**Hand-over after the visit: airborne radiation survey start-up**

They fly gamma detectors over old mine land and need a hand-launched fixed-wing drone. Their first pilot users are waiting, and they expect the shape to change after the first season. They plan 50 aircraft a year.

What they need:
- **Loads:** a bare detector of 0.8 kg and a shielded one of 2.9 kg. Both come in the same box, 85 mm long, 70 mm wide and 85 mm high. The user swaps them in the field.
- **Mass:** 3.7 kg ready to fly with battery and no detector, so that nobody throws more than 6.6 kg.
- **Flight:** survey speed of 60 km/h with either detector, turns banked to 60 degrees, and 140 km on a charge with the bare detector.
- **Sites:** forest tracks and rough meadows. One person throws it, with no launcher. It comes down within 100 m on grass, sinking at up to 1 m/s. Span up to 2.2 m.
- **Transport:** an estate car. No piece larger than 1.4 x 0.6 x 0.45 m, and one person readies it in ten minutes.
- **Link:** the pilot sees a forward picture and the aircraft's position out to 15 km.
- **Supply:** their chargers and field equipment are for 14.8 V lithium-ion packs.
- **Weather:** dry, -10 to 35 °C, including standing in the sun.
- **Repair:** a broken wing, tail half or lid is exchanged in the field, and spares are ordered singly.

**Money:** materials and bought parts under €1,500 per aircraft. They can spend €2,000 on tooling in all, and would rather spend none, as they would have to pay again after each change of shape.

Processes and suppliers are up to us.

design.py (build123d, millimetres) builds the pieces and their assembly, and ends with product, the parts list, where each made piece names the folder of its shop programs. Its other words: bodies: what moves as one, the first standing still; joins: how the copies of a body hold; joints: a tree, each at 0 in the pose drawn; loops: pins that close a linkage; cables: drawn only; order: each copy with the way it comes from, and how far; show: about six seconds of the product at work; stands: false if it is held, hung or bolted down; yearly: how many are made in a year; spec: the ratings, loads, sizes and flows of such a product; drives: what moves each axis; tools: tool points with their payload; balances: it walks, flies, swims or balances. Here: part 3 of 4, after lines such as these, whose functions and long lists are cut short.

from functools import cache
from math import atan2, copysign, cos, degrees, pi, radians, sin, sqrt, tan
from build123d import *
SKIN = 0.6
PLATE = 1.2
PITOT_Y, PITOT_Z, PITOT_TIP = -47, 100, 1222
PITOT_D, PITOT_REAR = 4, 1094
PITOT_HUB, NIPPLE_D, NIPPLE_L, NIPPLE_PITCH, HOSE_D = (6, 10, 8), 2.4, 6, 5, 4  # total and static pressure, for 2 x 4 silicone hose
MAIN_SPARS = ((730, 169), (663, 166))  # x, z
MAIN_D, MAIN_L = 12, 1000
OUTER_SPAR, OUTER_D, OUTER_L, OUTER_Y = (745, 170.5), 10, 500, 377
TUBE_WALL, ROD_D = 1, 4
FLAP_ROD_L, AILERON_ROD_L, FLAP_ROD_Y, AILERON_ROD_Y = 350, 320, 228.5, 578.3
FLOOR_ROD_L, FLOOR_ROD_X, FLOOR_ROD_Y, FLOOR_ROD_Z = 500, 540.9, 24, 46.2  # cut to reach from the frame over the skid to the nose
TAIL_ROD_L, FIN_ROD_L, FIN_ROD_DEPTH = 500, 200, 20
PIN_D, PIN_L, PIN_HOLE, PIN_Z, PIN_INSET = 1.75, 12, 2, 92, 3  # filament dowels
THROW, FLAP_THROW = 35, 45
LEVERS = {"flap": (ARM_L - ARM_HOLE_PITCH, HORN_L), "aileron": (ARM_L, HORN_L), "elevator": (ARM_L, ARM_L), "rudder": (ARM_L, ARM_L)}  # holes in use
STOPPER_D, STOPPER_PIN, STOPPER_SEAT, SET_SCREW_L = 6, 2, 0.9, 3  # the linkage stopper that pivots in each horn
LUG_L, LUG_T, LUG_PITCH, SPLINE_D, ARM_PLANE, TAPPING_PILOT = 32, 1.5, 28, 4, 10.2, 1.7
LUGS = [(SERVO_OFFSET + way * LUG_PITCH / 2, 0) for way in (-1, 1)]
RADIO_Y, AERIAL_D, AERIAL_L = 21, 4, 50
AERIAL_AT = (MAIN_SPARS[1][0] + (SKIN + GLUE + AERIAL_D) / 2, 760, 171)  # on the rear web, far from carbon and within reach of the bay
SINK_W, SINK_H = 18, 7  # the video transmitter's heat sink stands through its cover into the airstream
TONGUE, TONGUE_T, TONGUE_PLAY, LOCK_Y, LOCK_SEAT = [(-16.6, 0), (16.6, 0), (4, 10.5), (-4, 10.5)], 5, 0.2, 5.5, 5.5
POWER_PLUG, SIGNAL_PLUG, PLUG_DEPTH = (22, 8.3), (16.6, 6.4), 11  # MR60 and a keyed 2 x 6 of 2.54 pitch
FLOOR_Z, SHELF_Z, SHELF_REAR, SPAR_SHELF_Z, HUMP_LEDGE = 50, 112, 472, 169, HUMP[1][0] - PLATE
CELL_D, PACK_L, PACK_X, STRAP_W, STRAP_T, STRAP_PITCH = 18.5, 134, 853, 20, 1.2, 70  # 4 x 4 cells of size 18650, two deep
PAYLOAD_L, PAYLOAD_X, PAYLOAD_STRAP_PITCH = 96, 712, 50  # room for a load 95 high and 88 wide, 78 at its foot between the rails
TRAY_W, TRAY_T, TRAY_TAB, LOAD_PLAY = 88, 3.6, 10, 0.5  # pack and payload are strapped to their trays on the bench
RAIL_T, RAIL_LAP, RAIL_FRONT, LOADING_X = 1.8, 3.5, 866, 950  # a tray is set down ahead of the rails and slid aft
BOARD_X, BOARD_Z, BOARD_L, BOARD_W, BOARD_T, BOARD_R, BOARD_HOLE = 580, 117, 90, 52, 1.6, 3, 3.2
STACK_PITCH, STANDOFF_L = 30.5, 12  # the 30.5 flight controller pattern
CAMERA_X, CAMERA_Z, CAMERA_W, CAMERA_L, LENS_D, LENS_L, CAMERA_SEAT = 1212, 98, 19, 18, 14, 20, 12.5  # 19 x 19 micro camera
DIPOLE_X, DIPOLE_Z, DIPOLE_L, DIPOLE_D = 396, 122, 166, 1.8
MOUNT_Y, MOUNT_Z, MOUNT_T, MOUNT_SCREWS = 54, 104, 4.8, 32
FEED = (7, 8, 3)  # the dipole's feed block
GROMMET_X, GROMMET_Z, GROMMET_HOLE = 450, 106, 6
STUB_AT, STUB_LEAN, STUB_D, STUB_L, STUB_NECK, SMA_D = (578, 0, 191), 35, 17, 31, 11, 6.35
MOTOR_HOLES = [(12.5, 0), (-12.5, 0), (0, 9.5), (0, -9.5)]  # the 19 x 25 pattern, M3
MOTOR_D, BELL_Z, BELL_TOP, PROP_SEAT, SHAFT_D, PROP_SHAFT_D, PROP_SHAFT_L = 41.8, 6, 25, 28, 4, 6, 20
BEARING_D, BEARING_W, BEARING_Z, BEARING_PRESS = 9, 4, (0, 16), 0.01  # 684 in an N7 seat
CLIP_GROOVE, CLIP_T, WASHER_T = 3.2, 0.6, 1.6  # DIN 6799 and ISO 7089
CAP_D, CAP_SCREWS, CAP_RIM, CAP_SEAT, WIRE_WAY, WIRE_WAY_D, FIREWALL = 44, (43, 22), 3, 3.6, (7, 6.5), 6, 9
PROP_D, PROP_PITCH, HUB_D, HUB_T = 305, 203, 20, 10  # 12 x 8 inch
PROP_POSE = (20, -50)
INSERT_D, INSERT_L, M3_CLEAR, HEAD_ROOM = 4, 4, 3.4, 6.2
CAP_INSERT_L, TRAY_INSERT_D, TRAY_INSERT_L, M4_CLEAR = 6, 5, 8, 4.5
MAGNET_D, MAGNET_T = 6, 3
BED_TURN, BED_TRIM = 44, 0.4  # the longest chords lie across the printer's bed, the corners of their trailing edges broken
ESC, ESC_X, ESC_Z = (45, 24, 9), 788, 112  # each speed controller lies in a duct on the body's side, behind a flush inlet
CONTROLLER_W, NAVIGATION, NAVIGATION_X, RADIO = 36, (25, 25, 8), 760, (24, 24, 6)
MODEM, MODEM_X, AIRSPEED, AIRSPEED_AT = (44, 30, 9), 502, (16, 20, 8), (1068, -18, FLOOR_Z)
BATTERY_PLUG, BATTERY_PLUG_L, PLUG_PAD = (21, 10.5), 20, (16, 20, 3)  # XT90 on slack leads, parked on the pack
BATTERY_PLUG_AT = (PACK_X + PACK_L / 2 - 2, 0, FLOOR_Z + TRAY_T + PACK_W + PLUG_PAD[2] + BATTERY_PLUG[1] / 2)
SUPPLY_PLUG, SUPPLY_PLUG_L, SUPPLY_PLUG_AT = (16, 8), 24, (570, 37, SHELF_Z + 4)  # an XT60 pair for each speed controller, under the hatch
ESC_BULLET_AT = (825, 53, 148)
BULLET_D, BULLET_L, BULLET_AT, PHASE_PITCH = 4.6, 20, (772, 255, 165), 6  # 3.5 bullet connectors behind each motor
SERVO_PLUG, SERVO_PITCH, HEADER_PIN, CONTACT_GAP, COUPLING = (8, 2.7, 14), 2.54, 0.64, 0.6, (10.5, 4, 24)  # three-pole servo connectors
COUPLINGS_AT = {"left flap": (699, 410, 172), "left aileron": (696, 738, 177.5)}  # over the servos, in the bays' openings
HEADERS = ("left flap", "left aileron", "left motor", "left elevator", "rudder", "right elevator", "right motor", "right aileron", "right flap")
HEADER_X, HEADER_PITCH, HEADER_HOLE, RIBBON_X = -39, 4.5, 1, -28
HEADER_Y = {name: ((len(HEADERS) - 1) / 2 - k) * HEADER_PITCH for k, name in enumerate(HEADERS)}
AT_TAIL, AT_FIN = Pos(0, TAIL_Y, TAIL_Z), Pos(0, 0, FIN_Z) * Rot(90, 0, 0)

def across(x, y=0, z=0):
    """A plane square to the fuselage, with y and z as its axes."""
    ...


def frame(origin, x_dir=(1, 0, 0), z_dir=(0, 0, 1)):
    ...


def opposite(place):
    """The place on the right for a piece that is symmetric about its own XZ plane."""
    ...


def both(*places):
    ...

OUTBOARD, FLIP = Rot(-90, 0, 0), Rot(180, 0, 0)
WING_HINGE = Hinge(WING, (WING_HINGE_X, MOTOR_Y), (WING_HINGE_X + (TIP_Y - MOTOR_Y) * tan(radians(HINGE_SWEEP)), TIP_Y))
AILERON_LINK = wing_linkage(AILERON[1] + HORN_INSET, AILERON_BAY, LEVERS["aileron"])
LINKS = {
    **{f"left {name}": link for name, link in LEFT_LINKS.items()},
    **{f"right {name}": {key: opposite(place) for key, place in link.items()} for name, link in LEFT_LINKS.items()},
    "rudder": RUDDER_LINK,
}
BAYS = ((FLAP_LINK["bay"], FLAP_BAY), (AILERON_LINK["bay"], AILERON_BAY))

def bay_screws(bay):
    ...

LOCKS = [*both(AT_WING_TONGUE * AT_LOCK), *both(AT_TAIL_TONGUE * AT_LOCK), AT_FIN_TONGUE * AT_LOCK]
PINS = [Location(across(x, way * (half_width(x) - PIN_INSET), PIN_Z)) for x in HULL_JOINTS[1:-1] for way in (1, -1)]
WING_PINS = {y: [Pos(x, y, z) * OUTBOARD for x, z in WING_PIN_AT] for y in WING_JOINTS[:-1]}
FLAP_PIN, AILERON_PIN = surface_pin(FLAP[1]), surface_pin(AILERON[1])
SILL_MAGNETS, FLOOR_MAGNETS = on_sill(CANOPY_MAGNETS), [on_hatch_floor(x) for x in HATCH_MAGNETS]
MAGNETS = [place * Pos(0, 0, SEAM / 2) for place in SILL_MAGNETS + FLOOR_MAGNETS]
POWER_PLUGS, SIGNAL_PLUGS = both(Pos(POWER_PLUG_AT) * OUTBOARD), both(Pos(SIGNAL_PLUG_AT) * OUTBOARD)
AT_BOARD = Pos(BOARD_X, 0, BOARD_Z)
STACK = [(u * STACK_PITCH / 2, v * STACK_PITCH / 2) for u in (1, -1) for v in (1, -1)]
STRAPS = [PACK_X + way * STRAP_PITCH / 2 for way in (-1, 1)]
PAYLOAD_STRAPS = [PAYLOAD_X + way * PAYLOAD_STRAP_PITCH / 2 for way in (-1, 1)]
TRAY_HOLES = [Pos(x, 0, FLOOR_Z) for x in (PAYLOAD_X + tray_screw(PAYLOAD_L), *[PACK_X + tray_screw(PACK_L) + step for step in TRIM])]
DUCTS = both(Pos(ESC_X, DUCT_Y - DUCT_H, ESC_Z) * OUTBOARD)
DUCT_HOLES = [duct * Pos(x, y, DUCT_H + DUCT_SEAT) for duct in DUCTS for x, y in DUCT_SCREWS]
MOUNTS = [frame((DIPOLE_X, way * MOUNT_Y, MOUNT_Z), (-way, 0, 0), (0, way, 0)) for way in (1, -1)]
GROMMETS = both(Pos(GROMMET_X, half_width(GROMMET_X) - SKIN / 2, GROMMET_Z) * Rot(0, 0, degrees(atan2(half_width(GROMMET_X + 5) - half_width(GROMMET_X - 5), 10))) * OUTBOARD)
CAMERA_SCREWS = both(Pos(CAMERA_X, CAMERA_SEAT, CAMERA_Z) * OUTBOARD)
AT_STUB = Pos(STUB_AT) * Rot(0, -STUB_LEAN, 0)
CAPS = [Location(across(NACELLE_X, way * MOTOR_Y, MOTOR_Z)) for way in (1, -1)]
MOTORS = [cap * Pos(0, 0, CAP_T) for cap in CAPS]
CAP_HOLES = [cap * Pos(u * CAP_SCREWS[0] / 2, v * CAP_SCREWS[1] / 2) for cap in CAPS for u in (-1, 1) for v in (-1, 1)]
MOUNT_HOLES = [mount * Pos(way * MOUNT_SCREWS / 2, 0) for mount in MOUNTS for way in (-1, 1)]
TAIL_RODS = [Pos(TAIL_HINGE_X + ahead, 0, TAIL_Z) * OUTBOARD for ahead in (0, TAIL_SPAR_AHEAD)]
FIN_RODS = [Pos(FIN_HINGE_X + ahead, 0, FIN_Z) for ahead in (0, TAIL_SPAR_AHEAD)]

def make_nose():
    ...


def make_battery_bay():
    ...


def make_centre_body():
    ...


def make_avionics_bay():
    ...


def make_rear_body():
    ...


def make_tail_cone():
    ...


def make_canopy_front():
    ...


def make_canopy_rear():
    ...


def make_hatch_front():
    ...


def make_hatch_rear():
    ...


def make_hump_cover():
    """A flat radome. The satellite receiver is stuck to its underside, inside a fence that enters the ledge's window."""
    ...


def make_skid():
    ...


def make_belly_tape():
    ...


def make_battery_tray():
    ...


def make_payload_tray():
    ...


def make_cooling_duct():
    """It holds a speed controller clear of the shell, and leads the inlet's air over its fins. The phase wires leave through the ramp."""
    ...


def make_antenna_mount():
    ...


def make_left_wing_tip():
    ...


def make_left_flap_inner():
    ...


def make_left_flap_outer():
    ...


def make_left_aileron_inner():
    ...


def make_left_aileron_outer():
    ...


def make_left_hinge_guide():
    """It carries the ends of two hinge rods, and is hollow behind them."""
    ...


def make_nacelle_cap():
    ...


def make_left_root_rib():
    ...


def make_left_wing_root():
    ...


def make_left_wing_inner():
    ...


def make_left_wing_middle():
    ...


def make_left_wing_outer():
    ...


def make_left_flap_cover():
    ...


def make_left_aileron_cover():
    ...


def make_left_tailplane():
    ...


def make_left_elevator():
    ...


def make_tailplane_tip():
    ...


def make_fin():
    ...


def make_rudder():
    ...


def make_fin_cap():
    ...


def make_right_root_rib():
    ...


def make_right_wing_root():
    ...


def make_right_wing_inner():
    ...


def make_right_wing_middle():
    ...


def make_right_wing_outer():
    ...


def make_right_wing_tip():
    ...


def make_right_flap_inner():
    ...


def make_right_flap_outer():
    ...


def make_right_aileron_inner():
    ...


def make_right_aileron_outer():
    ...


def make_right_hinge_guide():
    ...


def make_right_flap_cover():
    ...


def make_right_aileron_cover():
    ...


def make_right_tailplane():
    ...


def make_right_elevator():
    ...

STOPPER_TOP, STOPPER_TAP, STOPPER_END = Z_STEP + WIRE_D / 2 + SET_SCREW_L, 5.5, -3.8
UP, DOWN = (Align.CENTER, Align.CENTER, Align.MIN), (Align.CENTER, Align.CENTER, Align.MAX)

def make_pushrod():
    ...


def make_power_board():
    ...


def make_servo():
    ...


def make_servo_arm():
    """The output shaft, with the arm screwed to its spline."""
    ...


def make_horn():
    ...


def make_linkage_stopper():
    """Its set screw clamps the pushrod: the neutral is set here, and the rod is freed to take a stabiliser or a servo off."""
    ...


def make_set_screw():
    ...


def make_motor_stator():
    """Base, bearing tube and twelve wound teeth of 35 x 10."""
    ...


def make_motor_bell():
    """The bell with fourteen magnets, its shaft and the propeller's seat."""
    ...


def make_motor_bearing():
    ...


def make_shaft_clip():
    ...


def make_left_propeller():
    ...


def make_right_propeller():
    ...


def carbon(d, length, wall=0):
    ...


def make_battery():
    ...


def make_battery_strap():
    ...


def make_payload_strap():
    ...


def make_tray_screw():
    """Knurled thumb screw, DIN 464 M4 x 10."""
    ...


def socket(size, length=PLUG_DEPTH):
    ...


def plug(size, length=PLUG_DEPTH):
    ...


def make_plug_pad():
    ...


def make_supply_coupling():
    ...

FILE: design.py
def make_servo_header():
    with BuildPart() as header:
        Box(3 * SERVO_PITCH, SERVO_PITCH, SERVO_PITCH, align=UP)
        with Locations((0, 0, -3)), GridLocations(SERVO_PITCH, 0, 3, 1):
            Box(HEADER_PIN, HEADER_PIN, 11.5, align=UP)
    return header.part


def make_servo_plug():
    with BuildPart() as housing:
        Box(*SERVO_PLUG, align=UP)
        chamfer(housing.edges().filter_by(Axis.Z).group_by(Axis.Y)[-1], 0.6)
        with GridLocations(SERVO_PITCH, 0, 3, 1):
            Box(CONTACT_GAP, CONTACT_GAP, SERVO_PLUG[2] / 2, align=UP, mode=Mode.SUBTRACT)
    return housing.part


def make_servo_coupling():
    """A servo's plug in the socket of its extension lead."""
    with BuildPart() as housing:
        Box(*COUPLING[:2], COUPLING[2] - 4, align=UP)
        Box(*SERVO_PLUG[:2], COUPLING[2], align=UP)
    return housing.part


def module(size, *parts):
    """A small bought board with its tall parts: x, y, length, width."""
    with BuildPart() as unit:
        with BuildSketch():
            RectangleRounded(*size[:2], 1.5)
        extrude(amount=BOARD_T)
        for x, y, long, wide in parts:
            with Locations((x, y)):
                Box(long, wide, size[2], align=UP)
    return unit.part


def make_video_transmitter():
    """Its heat sink's fins run fore and aft."""
    with BuildPart() as unit:
        add(module(RADIO, (0, 2.5, 20, 16), (0, -9.5, 18, 5)))
        Box(SINK_W, SINK_W, SINK_H, align=DOWN)
        with Locations((0, 0, -SINK_H)), GridLocations(0, 2.85, 1, 6):
            Box(SINK_W, 1.95, SINK_H - 1.5, align=UP, mode=Mode.SUBTRACT)
    return unit.part


def make_speed_controller():
    """Sleeved, with a finned heat sink."""
    with BuildPart() as unit:
        Box(*ESC, align=UP)
        fillet(unit.edges().filter_by(Axis.X), 2)
        with Locations((0, 0, ESC[2])), GridLocations(0, 3.4, 1, 6):
            Box(ESC[0], 2, 2.5, align=DOWN, mode=Mode.SUBTRACT)
    return unit.part


def make_flight_controller():
    edge = CONTROLLER_W / 2 - 2.5
    with BuildPart() as unit:
        add(module((CONTROLLER_W, CONTROLLER_W, 5.6), (edge, 0, 5, 20), (-edge, 0, 5, 20), (0, edge, 20, 5), (0, -edge, 20, 5)))
        # Processor, gyro and barometer
        for x, y, side in ((-3, 0, 12), (7.5, 3.5, 4), (7.5, -3.5, 3)):
            with Locations((x, y, BOARD_T)):
                Box(side, side, 1.2, align=UP)
        with Locations(*STACK):
            Hole(BOARD_HOLE / 2)
    return unit.part


def make_camera():
    with BuildPart() as camera:
        Box(CAMERA_W, CAMERA_W, CAMERA_L)
        fillet(camera.edges().filter_by(Axis.Z), 2)
        Cylinder(LENS_D / 2, CAMERA_L / 2 + LENS_L, align=UP)
        fillet(camera.edges().sort_by(Axis.Z)[-1], 2.5)
        with Locations(*[Plane((way * CAMERA_W / 2, 0, 0), z_dir=(way, 0, 0)) for way in (1, -1)]):
            Hole(1, 4)
    return camera.part


def make_pitot_tube():
    with BuildPart() as tube:
        Cylinder(PITOT_D / 2, PITOT_TIP - PITOT_REAR, align=UP)
        fillet(tube.edges().sort_by(Axis.Z)[-1], 1.2)
        with Locations((0, 0, PITOT_TIP - PITOT_REAR)):
            Hole(0.6, 10)
        with Locations(across(0, 0, PITOT_TIP - PITOT_REAR - 16)):
            Hole(0.4)
        with BuildSketch():
            RectangleRounded(*PITOT_HUB[:2], 2)
        extrude(amount=-PITOT_HUB[2])
        with Locations((0, 0, -PITOT_HUB[2])), GridLocations(0, NIPPLE_PITCH, 1, 2):
            Cylinder(NIPPLE_D / 2, NIPPLE_L, align=DOWN)
            Hole(0.4, NIPPLE_L)
    return tube.part


def make_dipole():
    with BuildPart() as dipole:
        Box(*FEED)
        Cylinder(DIPOLE_D / 2, DIPOLE_L - 3, rotation=(90, 0, 0))
        with GridLocations(0, DIPOLE_L - 6, 1, 2):
            Cylinder(DIPOLE_D, 6, rotation=(90, 0, 0))
    return dipole.part


def make_stub_antenna():
    with BuildPart() as stub:
        with BuildSketch(Plane.XZ) as half:
            Polygon((0, -8), (SMA_D / 2, -8), (SMA_D / 2, 0), (STUB_NECK / 2, 0), (STUB_NECK / 2, 7), (STUB_D / 2, 12), (STUB_D / 2, STUB_L), (0, STUB_L), align=None)
            fillet(half.vertices().group_by(Axis.Y)[-1].sort_by(Axis.X)[-1], 6)
        revolve(axis=Axis.Z)
    return stub.part


def make_grommet():
    with BuildPart() as grommet:
        Cylinder(GROMMET_HOLE / 2 + 1.8, 4)
        fillet(grommet.edges().filter_by(GeomType.CIRCLE), 1)
        Cylinder(GROMMET_HOLE, SKIN + 0.2, mode=Mode.SUBTRACT)
        Cylinder(GROMMET_HOLE / 2, 2)
        Hole(1.1)
    return grommet.part


def screw(d, length, head_d, head_h, crown, key):
    with BuildPart() as part:
        Cylinder(head_d / 2, head_h, align=UP)
        fillet(part.edges().sort_by(Axis.Z)[-1], crown)
        Cylinder(d / 2, length, align=DOWN)
        chamfer(part.edges().sort_by(Axis.Z)[0], d / 8)
        with BuildSketch(Plane.XY.offset(head_h)):
            if key:
                RegularPolygon(key / 2, 6, major_radius=False)
            else:
                Rectangle(d, d / 4)
                Rectangle(d / 4, d)
        extrude(amount=-0.6 * head_h, mode=Mode.SUBTRACT)
    return part.part


def ring(outer, bore, length, align=UP):
    with BuildPart() as part:
        Cylinder(outer / 2, length, align=align)
        if bore:
            Hole(bore / 2)
    return part.part


def locknut(d, flats, body, high):
    with BuildPart() as nut:
        with BuildSketch():
            RegularPolygon(flats / 2, 6, major_radius=False)
        extrude(amount=body)
        with Locations((0, 0, body)):
            Cone(0.47 * flats, 0.4 * flats, high - body, align=UP)
        Hole(d / 2)
    return nut.part


def make_standoff():
    with BuildPart() as post:
        with BuildSketch():
            RegularPolygon(2.75, 6, major_radius=False)
        extrude(amount=STANDOFF_L)
        Cylinder(1.5, 6, align=DOWN)
        with Locations((0, 0, STANDOFF_L)):
            Hole(1.5, 8)
    return post.part


# ---------------------------------------------------------------- Assembly

def places(key):
    return [link[key] for link in LINKS.values()]


OFF_BED, AT_RIGHT_TAIL = Rot(0, -BED_TURN, 0), opposite(AT_TAIL)
ROTORS = [motor * Rot(0, 0, angle) for motor, angle in zip(MOTORS, PROP_POSE)]
COVER_HOLES = both(*[place * Pos(spot) * FLIP for place, bay in BAYS for spot in bay_screws(bay)])
STACK_HOLES = [AT_BOARD * Pos(spot) for spot in STACK]
AT_CONTROLLER = AT_BOARD * Pos(0, 0, BOARD_T + STANDOFF_L)
AT_RADIO = AILERON_LINK["bay"] * Pos(0, RADIO_Y, PLATE)
AT_BATTERY_PLUG, AT_SUPPLY_PLUG = Location(across(*BATTERY_PLUG_AT)), Location(across(*SUPPLY_PLUG_AT))
ESC_BULLETS = [Location(across(*ESC_BULLET_AT)) * Pos(0, k * PHASE_PITCH) for k in (-1, 0, 1)]
BULLETS = [Location(across(*BULLET_AT)) * Pos(k * PHASE_PITCH, 0) for k in (-1, 0, 1)]
COUPLINGS = {name: Pos(spot) * OUTBOARD * FLIP for name, spot in COUPLINGS_AT.items()}
AT_HEADERS = [AT_BOARD * Pos(HEADER_X, y, BOARD_T) for y in HEADER_Y.values()]
AT_FEED = Pos(0, DIPOLE_Z - MOUNT_Z, FEED[2] / 2)


def along_hinge(y):
    return both(frame(WING_HINGE.at(y), WING_HINGE.axis.cross(Vector(0, 0, 1)), WING_HINGE.axis))


def copies(piece, spots, shift=0):
    return [spot * Pos(0, 0, shift) * piece for spot in spots]


if __name__ == "__main__":
    insert = ring(INSERT_D, 3, INSERT_L, DOWN)
    magnet = ring(MAGNET_D, 0, MAGNET_T)
    short_screw, long_screw = screw(3, 6, 5.7, 1.65, 1.4, 2), screw(3, 8, 5.7, 1.65, 1.4, 2)
    assembly = Compound(children=[
        make_nose(),  # Nose-1
        make_battery_bay(),  # Battery bay-1
        make_centre_body(),  # Centre body-1
        make_avionics_bay(),  # Avionics bay-1
        make_rear_body(),  # Rear body-1
        make_tail_cone(),  # Tail cone-1
        make_canopy_front(),  # Canopy front-1
        make_canopy_rear(),  # Canopy rear-1
        make_hatch_front(),  # Hatch front-1
        make_hatch_rear(),  # Hatch rear-1
        make_hump_cover(),  # Hump cover-1
        make_skid(),  # Skid-1
        make_belly_tape(),  # Belly tape-1
        OFF_BED * make_left_root_rib(),  # Left root rib-1
        OFF_BED * make_right_root_rib(),  # Right root rib-1

        OFF_BED * make_left_wing_root(),  # Left wing root-1
        OFF_BED * make_right_wing_root(),  # Right wing root-1
        make_left_wing_inner(),  # Left wing inner-1
        make_right_wing_inner(),  # Right wing inner-1
        make_left_wing_middle(),  # Left wing middle-1
        make_right_wing_middle(),  # Right wing middle-1
        make_left_wing_outer(),  # Left wing outer-1
        make_right_wing_outer(),  # Right wing outer-1
        make_left_wing_tip(),  # Left wing tip-1
        make_right_wing_tip(),  # Right wing tip-1
        make_left_flap_inner(),  # Left flap inner-1
        make_right_flap_inner(),  # Right flap inner-1
        make_left_flap_outer(),  # Left flap outer-1
        make_right_flap_outer(),  # Right flap outer-1
        make_left_hinge_guide(),  # Left hinge guide-1
        make_right_hinge_guide(),  # Right hinge guide-1
        make_left_aileron_inner(),  # Left aileron inner-1
        make_right_aileron_inner(),  # Right aileron inner-1
        make_left_aileron_outer(),  # Left aileron outer-1
        make_right_aileron_outer(),  # Right aileron outer-1
        LINKS["left flap"]["bay"] * make_left_flap_cover(),  # Left flap cover-1
        LINKS["right flap"]["bay"] * make_right_flap_cover(),  # Right flap cover-1
        LINKS["left aileron"]["bay"] * make_left_aileron_cover(),  # Left aileron cover-1
        LINKS["right aileron"]["bay"] * make_right_aileron_cover(),  # Right aileron cover-1
        *copies(make_nacelle_cap(), CAPS),  # Nacelle cap
        AT_TAIL * make_left_tailplane(),  # Left tailplane-1
        AT_RIGHT_TAIL * make_right_tailplane(),  # Right tailplane-1
        AT_TAIL * make_left_elevator(),  # Left elevator-1
        AT_RIGHT_TAIL * make_right_elevator(),  # Right elevator-1
        *copies(make_tailplane_tip(), [AT_TAIL, AT_RIGHT_TAIL * FLIP]),  # Tailplane tip
        AT_FIN * make_fin(),  # Fin-1
        AT_FIN * make_rudder(),  # Rudder-1
        AT_FIN * make_fin_cap(),  # Fin cap-1
        *copies(make_antenna_mount(), MOUNTS),  # Antenna mount
        Pos(PACK_X, 0, FLOOR_Z) * make_battery_tray(),  # Battery tray-1
        Pos(PAYLOAD_X, 0, FLOOR_Z) * make_payload_tray(),  # Payload tray-1
        *copies(make_cooling_duct(), DUCTS),  # Cooling duct
        *copies(make_pushrod(), places("wire")),  # Pushrod
        AT_BOARD * make_power_board(),  # Power board-1
        *copies(carbon(MAIN_D, MAIN_L, TUBE_WALL), [Pos(x, 0, z) * OUTBOARD for x, z in MAIN_SPARS], -MAIN_L / 2),  # Main spar
        *copies(carbon(OUTER_D, OUTER_L, TUBE_WALL), both(Pos(OUTER_SPAR[0], OUTER_Y, OUTER_SPAR[1]) * OUTBOARD)),  # Outer spar
        *copies(carbon(ROD_D, FLAP_ROD_L), along_hinge(FLAP_ROD_Y)),  # Flap hinge rod
        *copies(carbon(ROD_D, AILERON_ROD_L), along_hinge(AILERON_ROD_Y)),  # Aileron hinge rod
        *copies(carbon(ROD_D, FLOOR_ROD_L), [Location(across(FLOOR_ROD_X, way * FLOOR_ROD_Y, FLOOR_ROD_Z)) for way in (1, -1)]),  # Floor rod
        *copies(carbon(ROD_D, TAIL_ROD_L), TAIL_RODS, -TAIL_ROD_L / 2),  # Tailplane rod
        *copies(carbon(ROD_D, FIN_ROD_L), FIN_RODS, -FIN_ROD_DEPTH),  # Fin rod
        *copies(carbon(PIN_D, PIN_L), PINS, -PIN_L / 2),  # Dowel
        *copies(carbon(PIN_D, PIN_L), both(*[pin for joint in WING_PINS.values() for pin in joint]), -PIN_L / 2),  # Wing dowel
        *copies(carbon(PIN_D, PIN_L), both(FLAP_PIN), -PIN_L / 2),  # Flap dowel
        *copies(carbon(PIN_D, PIN_L), both(AILERON_PIN), -PIN_L / 2),  # Aileron dowel
        *copies(make_servo(), places("servo")),  # Servo
        *copies(make_servo_arm(), places("arm")),  # Servo arm
        *copies(make_horn(), places("horn")),  # Control horn
        *copies(make_linkage_stopper(), places("rod")),  # Linkage stopper
        *copies(make_set_screw(), places("rod"), STOPPER_TOP),  # Stopper screw
        *copies(locknut(STOPPER_PIN, 4, 1.6, 2.2), [spot * FLIP for spot in places("rod")], STOPPER_SEAT),  # Stopper nut
        *copies(screw(2.2, 6.5, 4.2, 1.8, 0.8, 0), [servo * Pos(lug) for servo in places("servo") for lug in LUGS], LUG_T),  # Servo screw
        *copies(make_motor_stator(), MOTORS),  # Motor stator
        *copies(make_motor_bell(), ROTORS),  # Motor bell
        *copies(make_motor_bearing(), [motor * Pos(0, 0, z) for motor in MOTORS for z in BEARING_Z]),  # Motor bearing
        *copies(make_shaft_clip(), ROTORS, -CLIP_T),  # Shaft clip
        *copies(screw(3, 12, 5.5, 3, 0.3, 2.5), [cap * Pos(hole) * FLIP for cap in CAPS for hole in MOTOR_HOLES]),  # Motor screw
        ROTORS[0] * Pos(0, 0, PROP_SEAT) * make_left_propeller(),  # Left propeller-1
        ROTORS[1] * Pos(0, 0, PROP_SEAT) * make_right_propeller(),  # Right propeller-1
        *copies(ring(12, 6.4, WASHER_T), ROTORS, PROP_SEAT + HUB_T),  # Propeller washer
        *copies(locknut(PROP_SHAFT_D, 10, 5.2, 7), ROTORS, PROP_SEAT + HUB_T + WASHER_T),  # Propeller nut
        *copies(ring(INSERT_D, 3, CAP_INSERT_L, DOWN), CAP_HOLES),  # Cap insert
        *copies(screw(3, 10, 5.7, 1.65, 1.4, 2), CAP_HOLES, CAP_SEAT),  # Cap screw
        *copies(insert, COVER_HOLES, -PLATE),  # Cover insert
        *copies(short_screw, COVER_HOLES),  # Cover screw
        *copies(insert, LOCKS, TONGUE_T / 2),  # Root insert
        *copies(long_screw, LOCKS, LOCK_SEAT),  # Root screw
        *copies(insert, STACK_HOLES),  # Board insert
        *copies(make_standoff(), STACK_HOLES, BOARD_T),  # Standoff
        *copies(long_screw, STACK_HOLES, 2 * BOARD_T + STANDOFF_L),  # Board screw
        *copies(magnet, MAGNETS, -MAGNET_T),  # Rim magnet
        *copies(magnet, MAGNETS),  # Lid magnet
        Pos(PACK_X, 0, FLOOR_Z + TRAY_T) * make_battery(),  # Battery-1
        *copies(make_battery_strap(), [Pos(x, 0, FLOOR_Z) for x in STRAPS], TRAY_T),  # Battery strap
        *copies(make_payload_strap(), [Pos(x, 0, FLOOR_Z) for x in PAYLOAD_STRAPS], TRAY_T),  # Payload strap
        *copies(ring(TRAY_INSERT_D, 4, TRAY_INSERT_L, DOWN), TRAY_HOLES),  # Tray insert
        *copies(make_tray_screw(), TRAY_HOLES[:2], TRAY_T),  # Tray screw
        AT_BATTERY_PLUG * socket(BATTERY_PLUG, BATTERY_PLUG_L),  # Battery socket-1
        AT_BATTERY_PLUG * plug(BATTERY_PLUG, BATTERY_PLUG_L),  # Battery plug-1
        Pos(BATTERY_PLUG_AT) * Pos(-BATTERY_PLUG_L / 2, 0, -BATTERY_PLUG[1] / 2) * make_plug_pad(),  # Plug pad-1
        *copies(make_supply_coupling(), both(AT_SUPPLY_PLUG)),  # Supply coupling
        *copies(socket(POWER_PLUG), POWER_PLUGS),  # Phase socket
        *copies(plug(POWER_PLUG), POWER_PLUGS),  # Phase plug
        *copies(socket(SIGNAL_PLUG), SIGNAL_PLUGS),  # Signal socket
        *copies(plug(SIGNAL_PLUG), SIGNAL_PLUGS),  # Signal plug
        *copies(ring(BULLET_D, 0, BULLET_L), both(*BULLETS) + both(*ESC_BULLETS)),  # Bullet connector
        *copies(make_servo_coupling(), both(*COUPLINGS.values())),  # Servo coupling
        *copies(make_servo_header(), AT_HEADERS),  # Servo header
        *copies(make_servo_plug(), AT_HEADERS, SERVO_PITCH),  # Servo plug
        *copies(make_speed_controller(), DUCTS, PLATE),  # Speed controller
        *copies(screw(2.2, 9.5, 4.2, 1.8, 0.8, 0), DUCT_HOLES),  # Duct screw
        AT_CONTROLLER * make_flight_controller(),  # Flight controller-1
        Pos(NAVIGATION_X, 0, HUMP_LEDGE - NAVIGATION[2]) * module(NAVIGATION, (0, 0, 21, 21)),  # Navigation module-1
        Pos(MODEM_X, 0, SHELF_Z) * module(MODEM, (2, 0, 26, 24), (19.5, 0, 5, 14), *[(-18, y, 8, 6) for y in (-10, 0, 10)]),  # Data modem-1
        Pos(AIRSPEED_AT) * module(AIRSPEED, (3, 0, 10, 10), (-6, 0, 4, 12)),  # Airspeed sensor-1
        AT_RADIO * module(RADIO, (0, -3, 14, 12), (0, 9.5, 18, 5)),  # Receiver-1
        opposite(AT_RADIO) * make_video_transmitter(),  # Video transmitter-1
        *copies(ring(AERIAL_D, 0, AERIAL_L), both(Pos(AERIAL_AT) * OUTBOARD)),  # Wing antenna
        Location(across(CAMERA_X, 0, CAMERA_Z)) * make_camera(),  # Camera-1
        *copies(screw(2, 6, 3.8, 2, 0.2, 1.5), CAMERA_SCREWS),  # Camera screw
        Location(across(PITOT_REAR, PITOT_Y, PITOT_Z)) * make_pitot_tube(),  # Pitot tube-1
        *copies(make_dipole(), [mount * AT_FEED for mount in MOUNTS]),  # Dipole
        *copies(screw(2.2, 9.5, 4.2, 1.8, 0.8, 0), MOUNT_HOLES, MOUNT_T),  # Mount screw
        *copies(make_grommet(), GROMMETS),  # Grommet
        AT_STUB * make_stub_antenna(),  # Stub antenna-1
    ])


# ---------------------------------------------------------------- Product

SIDES = (("Left", 1, 1), ("Right", 2, -1))  # name, number of its copies, way along y
WHITE, BLACK = "#f3f0e8 plastic", "#161c22 plastic"


def named(name, *numbers):
    return [f"{name}-{n}" for n in numbers]


def two(name, n):
    return named(name, 2 * n - 1, 2 * n)


def four(name, n):
    return two(name, 2 * n - 1) + two(name, 2 * n)


def wing_dowels(n, joint):
    return two("Wing dowel", len(WING_PINS) * (n - 1) + joint + 1)


def xyz(vector):
    return [round(v, 5) for v in vector]


def way_of(place, sign=1):
    return xyz(Plane(place).z_dir * sign)


def made(material, finish, *names):
    return {name: {"folder": name.lower().replace(" ", "_"), "material": material, "finish": finish} for name in names}


def handed(*names):
    return [f"{side} {name}" for name in names for side, _, _ in SIDES]


def bought(what, material, finish, grams, *threads):
    return {"bought": what, "material": material, "finish": finish, "grams": grams, **({"threads": list(threads)} if threads else {})}


def thread(male, d, pitch, start, end):
    return {"male": male, "d": d, "pitch": pitch, "from": list(start), "to": list(end)}


MOTOR = "brushless outrunner motor 3510, 700 rpm/V, 14.8 V 35 A peak"
SERVO = "metal-gear micro servo 12 g, 4.8 to 6 V, with 15 mm arm"
PIECES = {
    # Pre-foamed lightweight PLA
    **made("PLA", WHITE, "Nose", "Battery bay", "Centre body", "Avionics bay", "Rear body", "Tail cone", "Fin", "Rudder"),
    **made("PLA", WHITE, *handed("wing root", "wing inner", "wing middle", "wing outer", "flap inner", "flap outer", "aileron inner", "aileron outer", "hinge guide", "tailplane", "elevator")),
    **made("ASA", WHITE, "Canopy front", "Canopy rear", "Hatch front", "Hatch rear", "Tailplane tip", "Fin cap", *handed("wing tip")),
    **made("PETG", WHITE, "Nacelle cap", "Hump cover", "Skid", "Antenna mount", *handed("root rib")),
    **made("PETG", WHITE, "Battery tray", "Payload tray", "Cooling duct", *handed("flap cover", "aileron cover")),
    **made("stainless spring steel 301", "stainless steel", "Pushrod"),
    **made("FR4", "green plastic", "Power board"),
    "Main spar": bought("carbon tube 12 x 10 x 1000", "carbon fibre", BLACK, 53),
    "Outer spar": bought("carbon tube 10 x 8 x 500", "carbon fibre", BLACK, 22),
    **{name: bought(f"carbon rod 4 x {length}", "carbon fibre", BLACK, round(0.0195 * length, 1)) for name, length in
       (("Flap hinge rod", FLAP_ROD_L), ("Aileron hinge rod", AILERON_ROD_L), ("Floor rod", FLOOR_ROD_L), ("Tailplane rod", TAIL_ROD_L), ("Fin rod", FIN_ROD_L))},
    **{name: bought("filament 1.75 x 12", "PLA", WHITE, 0.04) for name in ("Dowel", "Wing dowel", "Flap dowel", "Aileron dowel")},
    "Servo": bought(SERVO, "ABS", BLACK, 11),
    "Servo arm": bought(SERVO, "PA6", "white plastic", 1),
    "Control horn": bought("glue-in nylon control horn, holes at 15 and 20 mm", "PA6", "white plastic", 0.4),
    "Linkage stopper": bought("linkage stopper for 1.5 wire", "brass", "brass", 1.3, thread(True, STOPPER_PIN, 0.4, (0, 0, 0), (0, 0, STOPPER_END)), thread(False, 3, 0.5, (0, 0, STOPPER_TOP), (0, 0, STOPPER_TOP - STOPPER_TAP))),
    "Stopper screw": {"bought": "ISO4026 M3x3"},
    "Stopper nut": {"bought": "ISO10511 M2"},
    # The stator is an aluminium base, iron and copper, and the bell aluminium, steel and magnets
    "Motor stator": bought(MOTOR, "copper", "copper", 54, *[thread(False, 3, 0.5, (x, y, 0), (x, y, 5)) for x, y in MOTOR_HOLES]),
    "Motor bell": bought(MOTOR, "steel", "blackened steel", 44, thread(True, PROP_SHAFT_D, 1, (0, 0, PROP_SEAT + HUB_T - 2), (0, 0, PROP_SEAT + PROP_SHAFT_L))),
    "Motor bearing": {"bought": "BEARING 684"},
    "Shaft clip": {"bought": "DIN6799 3.2"},
    "Left propeller": bought("propeller 12 x 8, right-hand", "PA6-GF30", "#77797c plastic", 26),
    "Right propeller": bought("propeller 12 x 8, left-hand", "PA6-GF30", "#77797c plastic", 26),
    "Propeller washer": {"bought": "ISO7089 M6"},
    "Propeller nut": {"bought": "ISO7040 M6"},
    "Servo screw": {"bought": "TAPPING 2.2x6.5"},
    "Mount screw": {"bought": "TAPPING 2.2x9.5", "finish": "blackened steel"},
    "Duct screw": {"bought": "TAPPING 2.2x9.5"},
    "Tray screw": bought("knurled thumb screw M4 x 10, high form", "aluminium", "aluminium", 3, thread(True, 4, 0.7, (0, 0, 0), (0, 0, -10))),
    "Motor screw": {"bought": "ISO4762 M3x12"},
    "Camera screw": {"bought": "ISO4762 M2x6"},
    **{f"{name} screw": {"bought": f"ISO7380 M3x{length}"} for name, length in (("Cap", 10), ("Root", 8), ("Cover", 6), ("Board", 8))},
    **{f"{name} insert": {"bought": "INSERT M3x4"} for name in ("Root", "Cover", "Board")},
    "Cap insert": {"bought": "INSERT M3x6"},
    "Tray insert": {"bought": "INSERT M4x8"},
    **{f"{name} magnet": {"bought": "MAGNET 6x3"} for name in ("Rim", "Lid")},
    "Standoff": bought("nylon spacer M3 x 12, male and female", "PA6", BLACK, 0.4, thread(True, 3, 0.5, (0, 0, 0), (0, 0, -6)), thread(False, 3, 0.5, (0, 0, STANDOFF_L), (0, 0, STANDOFF_L - 8))),
    "Battery": bought("lithium-ion battery pack 4S8P of 18650 cells, 14.8 V 28 Ah, with balance lead", "PVC", "#2456b8 plastic", 1500),
    "Battery strap": bought("hook-and-loop strap 20 x 350", "fabric", "black fabric", 5),
    "Payload strap": bought("hook-and-loop strap 20 x 450", "fabric", "black fabric", 6),
    "Plug pad": bought("self-adhesive hook-and-loop pad 16 x 20", "fabric", "black fabric", 0.4),
    "Belly tape": bought("glass-filament tape, 75 wide", "PET", WHITE, 8),
    "Battery socket": bought("XT90 connector, male", "PA6", "yellow plastic", 7),
    "Battery plug": bought("XT90 connector, female", "PA6", "yellow plastic", 7),
    "Phase socket": bought("MR60 connector, female, 60 A peak", "PA6", "yellow plastic", 4),
    "Phase plug": bought("MR60 connector, male, 60 A peak", "PA6", "yellow plastic", 4),
    # Each mated pair that hangs in a lead is one piece
    "Bullet connector": bought("bullet connector pair 3.5, sleeved, 60 A peak", "brass", "black rubber", 1.2),
    "Supply coupling": bought("XT60 connector pair, 60 A peak", "PA6", "yellow plastic", 7),
    "Servo coupling": bought("servo connector pair, 3 poles, 2.54 pitch", "PA6", BLACK, 1),
    "Servo header": bought("pin header 1 x 3, 2.54 pitch", "brass", BLACK, 0.2),
    "Servo plug": bought("servo plug, 3 poles, 2.54 pitch", "PA6", BLACK, 0.4),
    "Signal socket": bought("keyed connector 2 x 6, 2.54 pitch, female", "PA6", BLACK, 1.5),
    "Signal plug": bought("keyed connector 2 x 6, 2.54 pitch, male", "PA6", BLACK, 1.5),
    "Speed controller": bought("brushless speed controller 35 A, 3 to 6 cells", "aluminium", "#1f4fa8 plastic", 25),
    "Flight controller": bought("flight controller 30.5 x 30.5, 5 V, with gyro, accelerometer and barometer", "FR4", BLACK, 9),
    "Navigation module": bought("GNSS receiver with compass 25 x 25, 5 V", "FR4", "#b9a58a plastic", 13),
    "Data modem": bought("telemetry modem with two 900 MHz ports and one of 2.4 GHz, 5 V", "FR4", "aluminium", 16),
    "Airspeed sensor": bought("differential pressure sensor, I2C, 5 V", "FR4", "green plastic", 3),
    "Receiver": bought("long-range control receiver, 5 V", "FR4", BLACK, 4),
    "Video transmitter": bought("video transmitter 5.8 GHz with finned heat sink, 5 V 3 W", "aluminium", "aluminium", 10),
    "Camera": bought("video camera 19 x 19, 5 V", "ABS", BLACK, 9, *[thread(False, 2, 0.4, (way * CAMERA_W / 2, 0, 0), (way * (CAMERA_W / 2 - 4), 0, 0)) for way in (1, -1)]),
    "Pitot tube": bought("pitot-static tube 4 x 128 with two hose nipples", "aluminium", "aluminium", 4),
    "Dipole": bought("dipole antenna 900 MHz", "ABS", "#55595e plastic", 3),
    "Wing antenna": bought("sleeve antenna 2.4 and 5.8 GHz", "brass", "brass", 2),
    "Stub antenna": bought("stub antenna 2.4 GHz on an SMA jack", "ABS", BLACK, 8),
    "Grommet": bought("rubber grommet for a 6 mm hole", "rubber", "black rubber", 0.2),
}

HULL_PIECES = ["Nose-1", "Battery bay-1", "Centre body-1", "Avionics bay-1", "Rear body-1", "Tail cone-1"]
NUMBER = {name: k + 1 for k, name in enumerate(LINKS)}
CHANNELS = range(1, len(HEADERS) + 1)
SURFACES = {name: [f"{name.capitalize()}{half}-1" for half in ((" inner", " outer") if "bay" in link else ("",))] for name, link in LINKS.items()}
LEVERAGE = {name: horn / arm for name in LINKS for arm, horn in [LEVERS[name.split()[-1]]]}
RANGES = {name: [0, FLAP_THROW] if "flap" in name else [-THROW, THROW] for name in LINKS}


def bodies():
    found = {"airframe": list(HULL_PIECES)}
    for side, n, _ in SIDES:
        found[f"{side.lower()} propeller"] = [f"Motor bell-{n}", f"Shaft clip-{n}", f"{side} propeller-1", f"Propeller washer-{n}", f"Propeller nut-{n}"]
    for name, n in NUMBER.items():
        found |= {name: [*SURFACES[name], f"Control horn-{n}"], f"{name} arm": [f"Servo arm-{n}"], f"{name} pushrod": [f"{piece}-{n}" for piece in ("Pushrod", "Linkage stopper", "Stopper screw", "Stopper nut")]}
    for side, n, _ in SIDES:
        for kind in ("Flap", "Aileron"):
            found[f"{side} {kind}".lower()].append(f"{kind} dowel-{n}")
    return found


def pivot(name, key):
    """A trailing edge goes down, and the rudder's to the left, as the angle grows."""
    return {"at": xyz(LINKS[name][key].position), "axis": way_of(LINKS[name]["hinge"] * OUTBOARD, -1)}


def joints():
    found = [{"name": f"{side.lower()} propeller", "type": "hinge", "on": "airframe", "moves": f"{side.lower()} propeller", "at": xyz(MOTORS[n - 1].position), "axis": [way, 0, 0]} for side, n, way in SIDES]
    for name in LINKS:
        found += [
            {"name": name, "type": "hinge", "on": "airframe", "moves": name, **pivot(name, "hinge"), "range": RANGES[name]},
            {"name": f"{name} arm", "type": "hinge", "on": "airframe", "moves": f"{name} arm", **pivot(name, "servo")},
            {"name": f"{name} pushrod", "type": "hinge", "on": f"{name} arm", "moves": f"{name} pushrod", **pivot(name, "pin")},
        ]
    return found


def joins():
    def fix(how, host, *others):
        return [[other, host, how] for other in others]

    found = []
    for k, (front, rear) in enumerate(zip(HULL_PIECES, HULL_PIECES[1:])):
        found += fix("glue", front, rear, *two("Dowel", k + 1)) + fix("glue", rear, *two("Dowel", k + 1))
    for numbers, rim, lid in (((1, 2), "Battery bay-1", "Canopy rear-1"), ((3, 4), "Nose-1", "Canopy front-1"), ((5,), "Rear body-1", "Hatch rear-1"), ((6,), "Centre body-1", "Hatch front-1")):
        found += fix("glue", rim, *named("Rim magnet", *numbers)) + fix("glue", lid, *named("Lid magnet", *numbers)) + [[f"Lid magnet-{n}", f"Rim magnet-{n}", "magnet"] for n in numbers]
    found += fix("glue", "Canopy front-1", "Canopy rear-1") + fix("glue", "Hatch front-1", "Hatch rear-1", "Stub antenna-1") + fix("glue", "Nose-1", "Pitot tube-1", "Airspeed sensor-1")
    found += fix("glue", "Belly tape-1", *HULL_PIECES[1:3]) + [join for host in HULL_PIECES[1:4] for join in fix("glue", host, *two("Floor rod", 1))]
    found += fix("glue", "Plug pad-1", "Battery-1", "Battery socket-1") + fix("press", "Battery socket-1", "Battery plug-1") + fix("glue", "Avionics bay-1", "Skid-1", "Data modem-1")
    found += fix("glue", "Hump cover-1", "Navigation module-1") + fix("glue", "Centre body-1", "Hump cover-1", *two("Phase socket", 1), *two("Signal socket", 1))
    found += fix("press", "Centre body-1", "Tray insert-1") + fix("press", "Battery bay-1", *named("Tray insert", 2, 3, 4, 5))
    found += fix("press", "Avionics bay-1", *named("Board insert", 1, 2, 3, 4), *two("Root insert", 1), *two("Grommet", 1)) + fix("press", "Tail cone-1", *named("Root insert", 3, 4, 5))
    found += fix("tie", "Battery-1", *two("Battery strap", 1)) + fix("tie", "Battery tray-1", *two("Battery strap", 1)) + fix("tie", "Payload tray-1", *two("Payload strap", 1))
    found += fix("glue", "Fin-1", "Fin cap-1")
    for n in CHANNELS:
        found += fix("solder", "Power board-1", f"Servo header-{n}") + fix("press", f"Servo header-{n}", f"Servo plug-{n}")
    for name, n in NUMBER.items():
        found += fix("glue", SURFACES[name][-1], *SURFACES[name][:-1], f"Control horn-{n}") + fix("glue", f"Linkage stopper-{n}", f"Stopper screw-{n}")
    for side, n, way in SIDES:
        rib, root, inner, middle, outer, tip = (f"{side} {name}-1" for name in ("root rib", "wing root", "wing inner", "wing middle", "wing outer", "wing tip"))
        found += fix("glue", rib, root, f"Phase plug-{n}", f"Signal plug-{n}") + fix("glue", inner, root, middle) + fix("glue", outer, middle, tip, f"Wing antenna-{n}") + fix("glue", middle, f"{side} hinge guide-1")
        for k, sections in enumerate(((rib, root), (root, inner), (inner, middle), (middle, outer))):
            found += [join for host in sections for join in fix("glue", host, *wing_dowels(n, k))]
        found += fix("glue", f"Cooling duct-{n}", f"Speed controller-{n}")
        for kind in ("Flap", "Aileron"):
            found += fix("glue", f"{kind} dowel-{n}", *SURFACES[f"{side} {kind}".lower()])
        inboard, outboard = (two("Cap insert", 2 * n - 1), two("Cap insert", 2 * n))[::way]
        found += fix("press", root, *inboard) + fix("press", inner, *outboard, *two("Cover insert", 2 * n - 1)) + fix("press", outer, *two("Cover insert", 2 * n))
        found += fix("glue", f"Motor stator-{n}", *four("Motor screw", n))
        found += fix("press", f"Motor stator-{n}", *two("Motor bearing", n)) + fix("glue", f"Antenna mount-{n}", f"Dipole-{n}") + fix("glue", f"{side} tailplane-1", f"Tailplane tip-{n}")
    return found + fix("glue", "Left aileron cover-1", "Receiver-1") + fix("glue", "Right aileron cover-1", "Video transmitter-1")


AHEAD, ASTERN, ABOVE, BELOW = [1, 0, 0], [-1, 0, 0], [0, 0, 1], [0, 0, -1]


def put(names, way=None, travel=30, **more):
    return {"put": [names] if isinstance(names, str) else names, **({"from": way, "travel": travel} if way else {}), **more}


def group(name, *steps):
    return {"group": name, "steps": list(steps)}


def servo_steps(name):
    n, way = NUMBER[name], way_of(LINKS[name]["servo"])
    return [put([f"Servo-{n}", f"Servo arm-{n}"], way_of(LINKS[name]["bay"]) if "bay" in LINKS[name] else way, 100), put(two("Servo screw", n), way, 100)]


def surface_group(name, side=None):
    """The halves of a flap or aileron are glued together on their hinge rod."""
    (first, *rest), link, n = SURFACES[name], LINKS[name], NUMBER[name]
    kind, axis = name.split()[-1].capitalize(), way_of(link["servo"])
    joining = [put(f"{kind} hinge rod-{side}", axis, 200), put(f"{kind} dowel-{side}", axis), put(rest, axis, 200)] if rest else []
    return group(name, put(first), *joining, put(f"Control horn-{n}", way_of(link["horn"], -1)),
                 put(f"Linkage stopper-{n}", way_of(link["rod"])), put(f"Stopper nut-{n}", way_of(link["rod"], -1)))


def pushrod_steps(name):
    # The Z-bend is hooked into the arm, and the straight end slips into the stopper as the surface swings back
    return [put(f"Pushrod-{NUMBER[name]}", in_place="threaded"), put(f"Stopper screw-{NUMBER[name]}", way_of(LINKS[name]["rod"]))]


def wing_groups(side, n, way):
    low, out, inward = side.lower(), [0, way, 0], [0, -way, 0]
    axis = way_of(LINKS[f"{low} flap"]["servo"])
    bays = []

    def hinged(name, depth):
        return put(name, path=[xyz(Vector(axis) * depth), [-100, 0, 0]])

    def dowelled(joint, name, travel):
        return [put(wing_dowels(n, joint), out), put(f"{side} wing {name}-1", out, travel)]

    for name, k in ((f"{low} flap", 2 * n - 1), (f"{low} aileron", 2 * n)):
        under = way_of(LINKS[name]["bay"], -1)
        bays += [put(two("Cover insert", k), under), put(f"Servo coupling-{k}", under, 40), put(f"@{name} servo", under, 40), put(two("Cover screw", k), under), *pushrod_steps(name)]
    return [
        surface_group(f"{low} flap", n),
        surface_group(f"{low} aileron", n),
        group(f"{low} flap servo", put(f"{side} flap cover-1"), *servo_steps(f"{low} flap")),
        group(f"{low} aileron servo", put(f"{side} aileron cover-1"), *servo_steps(f"{low} aileron"), put("Receiver-1" if n == 1 else "Video transmitter-1", ABOVE)),
        group(f"{low} motor", put(f"Motor stator-{n}"), put(f"Motor bearing-{2 * n - 1}", ASTERN), put(f"Motor bearing-{2 * n}", AHEAD), put(f"Motor bell-{n}", AHEAD),
              put(f"Shaft clip-{n}", xyz(-Plane(ROTORS[n - 1]).x_dir)), put(f"Nacelle cap-{n}", ASTERN), put(four("Motor screw", n), ASTERN)),
        group(f"{low} wing", put(f"{side} root rib-1"), put([f"Phase plug-{n}", f"Signal plug-{n}"], inward), *dowelled(0, "root", 30), *dowelled(1, "inner", 30),
              put(f"Outer spar-{n}", out, 100), *dowelled(2, "middle", 430), *dowelled(3, "outer", 230),
              hinged(f"@{low} flap", 33), hinged(f"{side} hinge guide-1", 7), hinged(f"@{low} aileron", 7), put(f"{side} wing tip-1", axis, 40),
              put(f"Wing antenna-{n}", path=[[35, 0, 0], [0, -43 * way, 0], [0, 0, -40]]), *bays,
              put(four("Cap insert", n), AHEAD), put(named("Bullet connector", 3 * n - 2, 3 * n - 1, 3 * n), AHEAD, 40), put(f"@{low} motor", AHEAD), put(four("Cap screw", n), AHEAD, 70)),
    ]


def order():
    hatch_up = way_of(FLOOR_MAGNETS[0])
    steps = [
        put("Centre body-1"),
        # The iron reaches the payload tray's insert through the hump's window, before the cover closes it
        put("Tray insert-1", ABOVE, 180),
        group("navigation", put("Hump cover-1"), put("Navigation module-1", BELOW)), put("@navigation", ABOVE),
        *[put([f"Phase socket-{n}", f"Signal socket-{n}"], [0, way, 0]) for _, n, way in SIDES],
        put(two("Dowel", 2), AHEAD), put("Battery bay-1", AHEAD), put(two("Dowel", 3), ASTERN), put("Avionics bay-1", ASTERN),
        put(two("Floor rod", 1), AHEAD, FLOOR_ROD_L + 20),
        put(named("Tray insert", 2, 3, 4, 5), ABOVE, 170),
        group("nose", put("Nose-1"), put("Camera-1", ASTERN, 220), *[put(f"Camera screw-{n}", [0, way, 0], 60) for _, n, way in SIDES], put("Pitot tube-1", ASTERN, 200), put("Airspeed sensor-1", ABOVE, 120)),
        put(two("Dowel", 1), AHEAD), put("@nose", AHEAD), put(two("Dowel", 4), ASTERN), put("Rear body-1", ASTERN), put(two("Dowel", 5), ASTERN), put("Tail cone-1", ASTERN),
        put(["Skid-1", "Belly tape-1"], BELOW, 50), put(named("Rim magnet", 1, 2, 3, 4), ABOVE, 110), put(named("Rim magnet", 5, 6), hatch_up, 70),
        put(named("Root insert", 1, 2, 3, 4), BELOW, 170), put("Root insert-5", [0, 1, 0], 120),
        # The board goes in with its heavy leads soldered on; the one with the XT90 is fed forward along the left rail
        put(named("Board insert", 1, 2, 3, 4), ABOVE, 110), group("power board", put("Power board-1"), put(named("Servo header", *CHANNELS), ABOVE)),
        put("@power board", ABOVE, 110), put(named("Standoff", 1, 2, 3, 4), ABOVE, 110),
        put("Flight controller-1", ABOVE, 110), put(named("Board screw", 1, 2, 3, 4), ABOVE, 110), put("Data modem-1", ABOVE, 110), put(named("Servo plug", *CHANNELS), ABOVE, 110),
        *servo_steps("left elevator"), *servo_steps("right elevator"), *servo_steps("rudder"),
        put(two("Tailplane rod", 1), [0, 1, 0], 370), put(two("Fin rod", 1), ABOVE, 80),
        put("Fin-1", ABOVE, 200), put("Root screw-5", [0, 1, 0], 120), surface_group("rudder"), put("@rudder", ABOVE, 200), put("Fin cap-1", ABOVE),
    ]
    for side, n, way in SIDES:
        low, out = side.lower(), [0, way, 0]
        steps += [
            put(f"{side} tailplane-1", out, 230), put(f"Root screw-{n + 2}", BELOW, 120), surface_group(f"{low} elevator"), put(f"@{low} elevator", out, 230), put(f"Tailplane tip-{n}", out),
            group(f"{low} antenna", put(f"Antenna mount-{n}"), put(f"Dipole-{n}", [0, -way, 0])), put(f"Grommet-{n}", out, 70), put(f"@{low} antenna", out, 70), put(two("Mount screw", n), out, 70),
            group(f"{low} duct", put(f"Cooling duct-{n}"), put(f"Speed controller-{n}", out)), put(f"@{low} duct", path=[[0, -40 * way, 0], [160, 0, 0], [0, 0, 120]]), put(two("Duct screw", n), out, 70),
            put(named("Bullet connector", 3 * n + 4, 3 * n + 5, 3 * n + 6), path=[[0, -40 * way, 0], [100, 0, 0], [0, 0, 90]]), put(f"Supply coupling-{n}", path=[[0, 0, 35], [0, -25 * way, 0], [0, 0, 80]]),
        ]
    steps += [*pushrod_steps("left elevator"), *pushrod_steps("right elevator"), *pushrod_steps("rudder"), put(two("Main spar", 1), [0, 1, 0], 780)]
    for side, n, way in SIDES:
        steps += [*wing_groups(side, n, way), put(f"@{side.lower()} wing", [0, way, 0], 420), put(f"Root screw-{n}", BELOW, 170)]
    steps += [
        group("payload", put("Payload tray-1"), put(two("Payload strap", 1), in_place="tied")),
        put("@payload", path=[[LOADING_X - PAYLOAD_X, 0, 0], [0, 0, 170]]), put("Tray screw-1", path=[[0, 0, 30], [160, 0, 0], [0, 0, 140]]),
        group("pack", put("Battery tray-1"), put("Battery-1", ABOVE), put(two("Battery strap", 1), in_place="tied")),
        put("@pack", path=[[LOADING_X - PACK_X, 0, 0], [0, 0, 170]]), put("Tray screw-2", ABOVE, 170),
        put("Plug pad-1", ABOVE, 90), put("Battery socket-1", ABOVE, 90), put("Battery plug-1", path=[[25, 0, 0], [0, 0, 90]]),
        group("canopy", put("Canopy rear-1"), put("Canopy front-1", AHEAD), put(named("Lid magnet", 1, 2, 3, 4), BELOW)), put("@canopy", ABOVE, 110),
        group("hatch", put("Hatch rear-1"), put("Hatch front-1", AHEAD), put(named("Lid magnet", 5, 6), way_of(FLOOR_MAGNETS[0], -1)), put("Stub antenna-1", way_of(AT_STUB))), put("@hatch", ABOVE, 70),
    ]
    for side, n, _ in SIDES:
        steps += [put(f"{side} propeller-1", AHEAD), put(f"Propeller washer-{n}", AHEAD), put(f"Propeller nut-{n}", AHEAD)]
    return steps


def cable(d, colour, *points, way=1):
    spots = [Vector(x, way * y, z) for x, y, z in points]
    legs = [(b - a).normalized() for a, b in zip(spots, spots[1:])]
    headings = [(a + b).normalized() for a, b in zip([legs[0], *legs], [*legs, legs[-1]])]
    return {"d": d, "finish": f"{colour} rubber", "through": [["airframe", xyz(spot), xyz(heading)] for spot, heading in zip(spots, headings)]}


def ribbon(*points, way=1):
    """Plus, minus and signal side by side."""
    return [cable(1, colour, *[Vector(point) + Vector(0, 0, rise) for point in points], way=way) for colour, rise in (("red", -1), ("black", 0), ("grey", 1))]
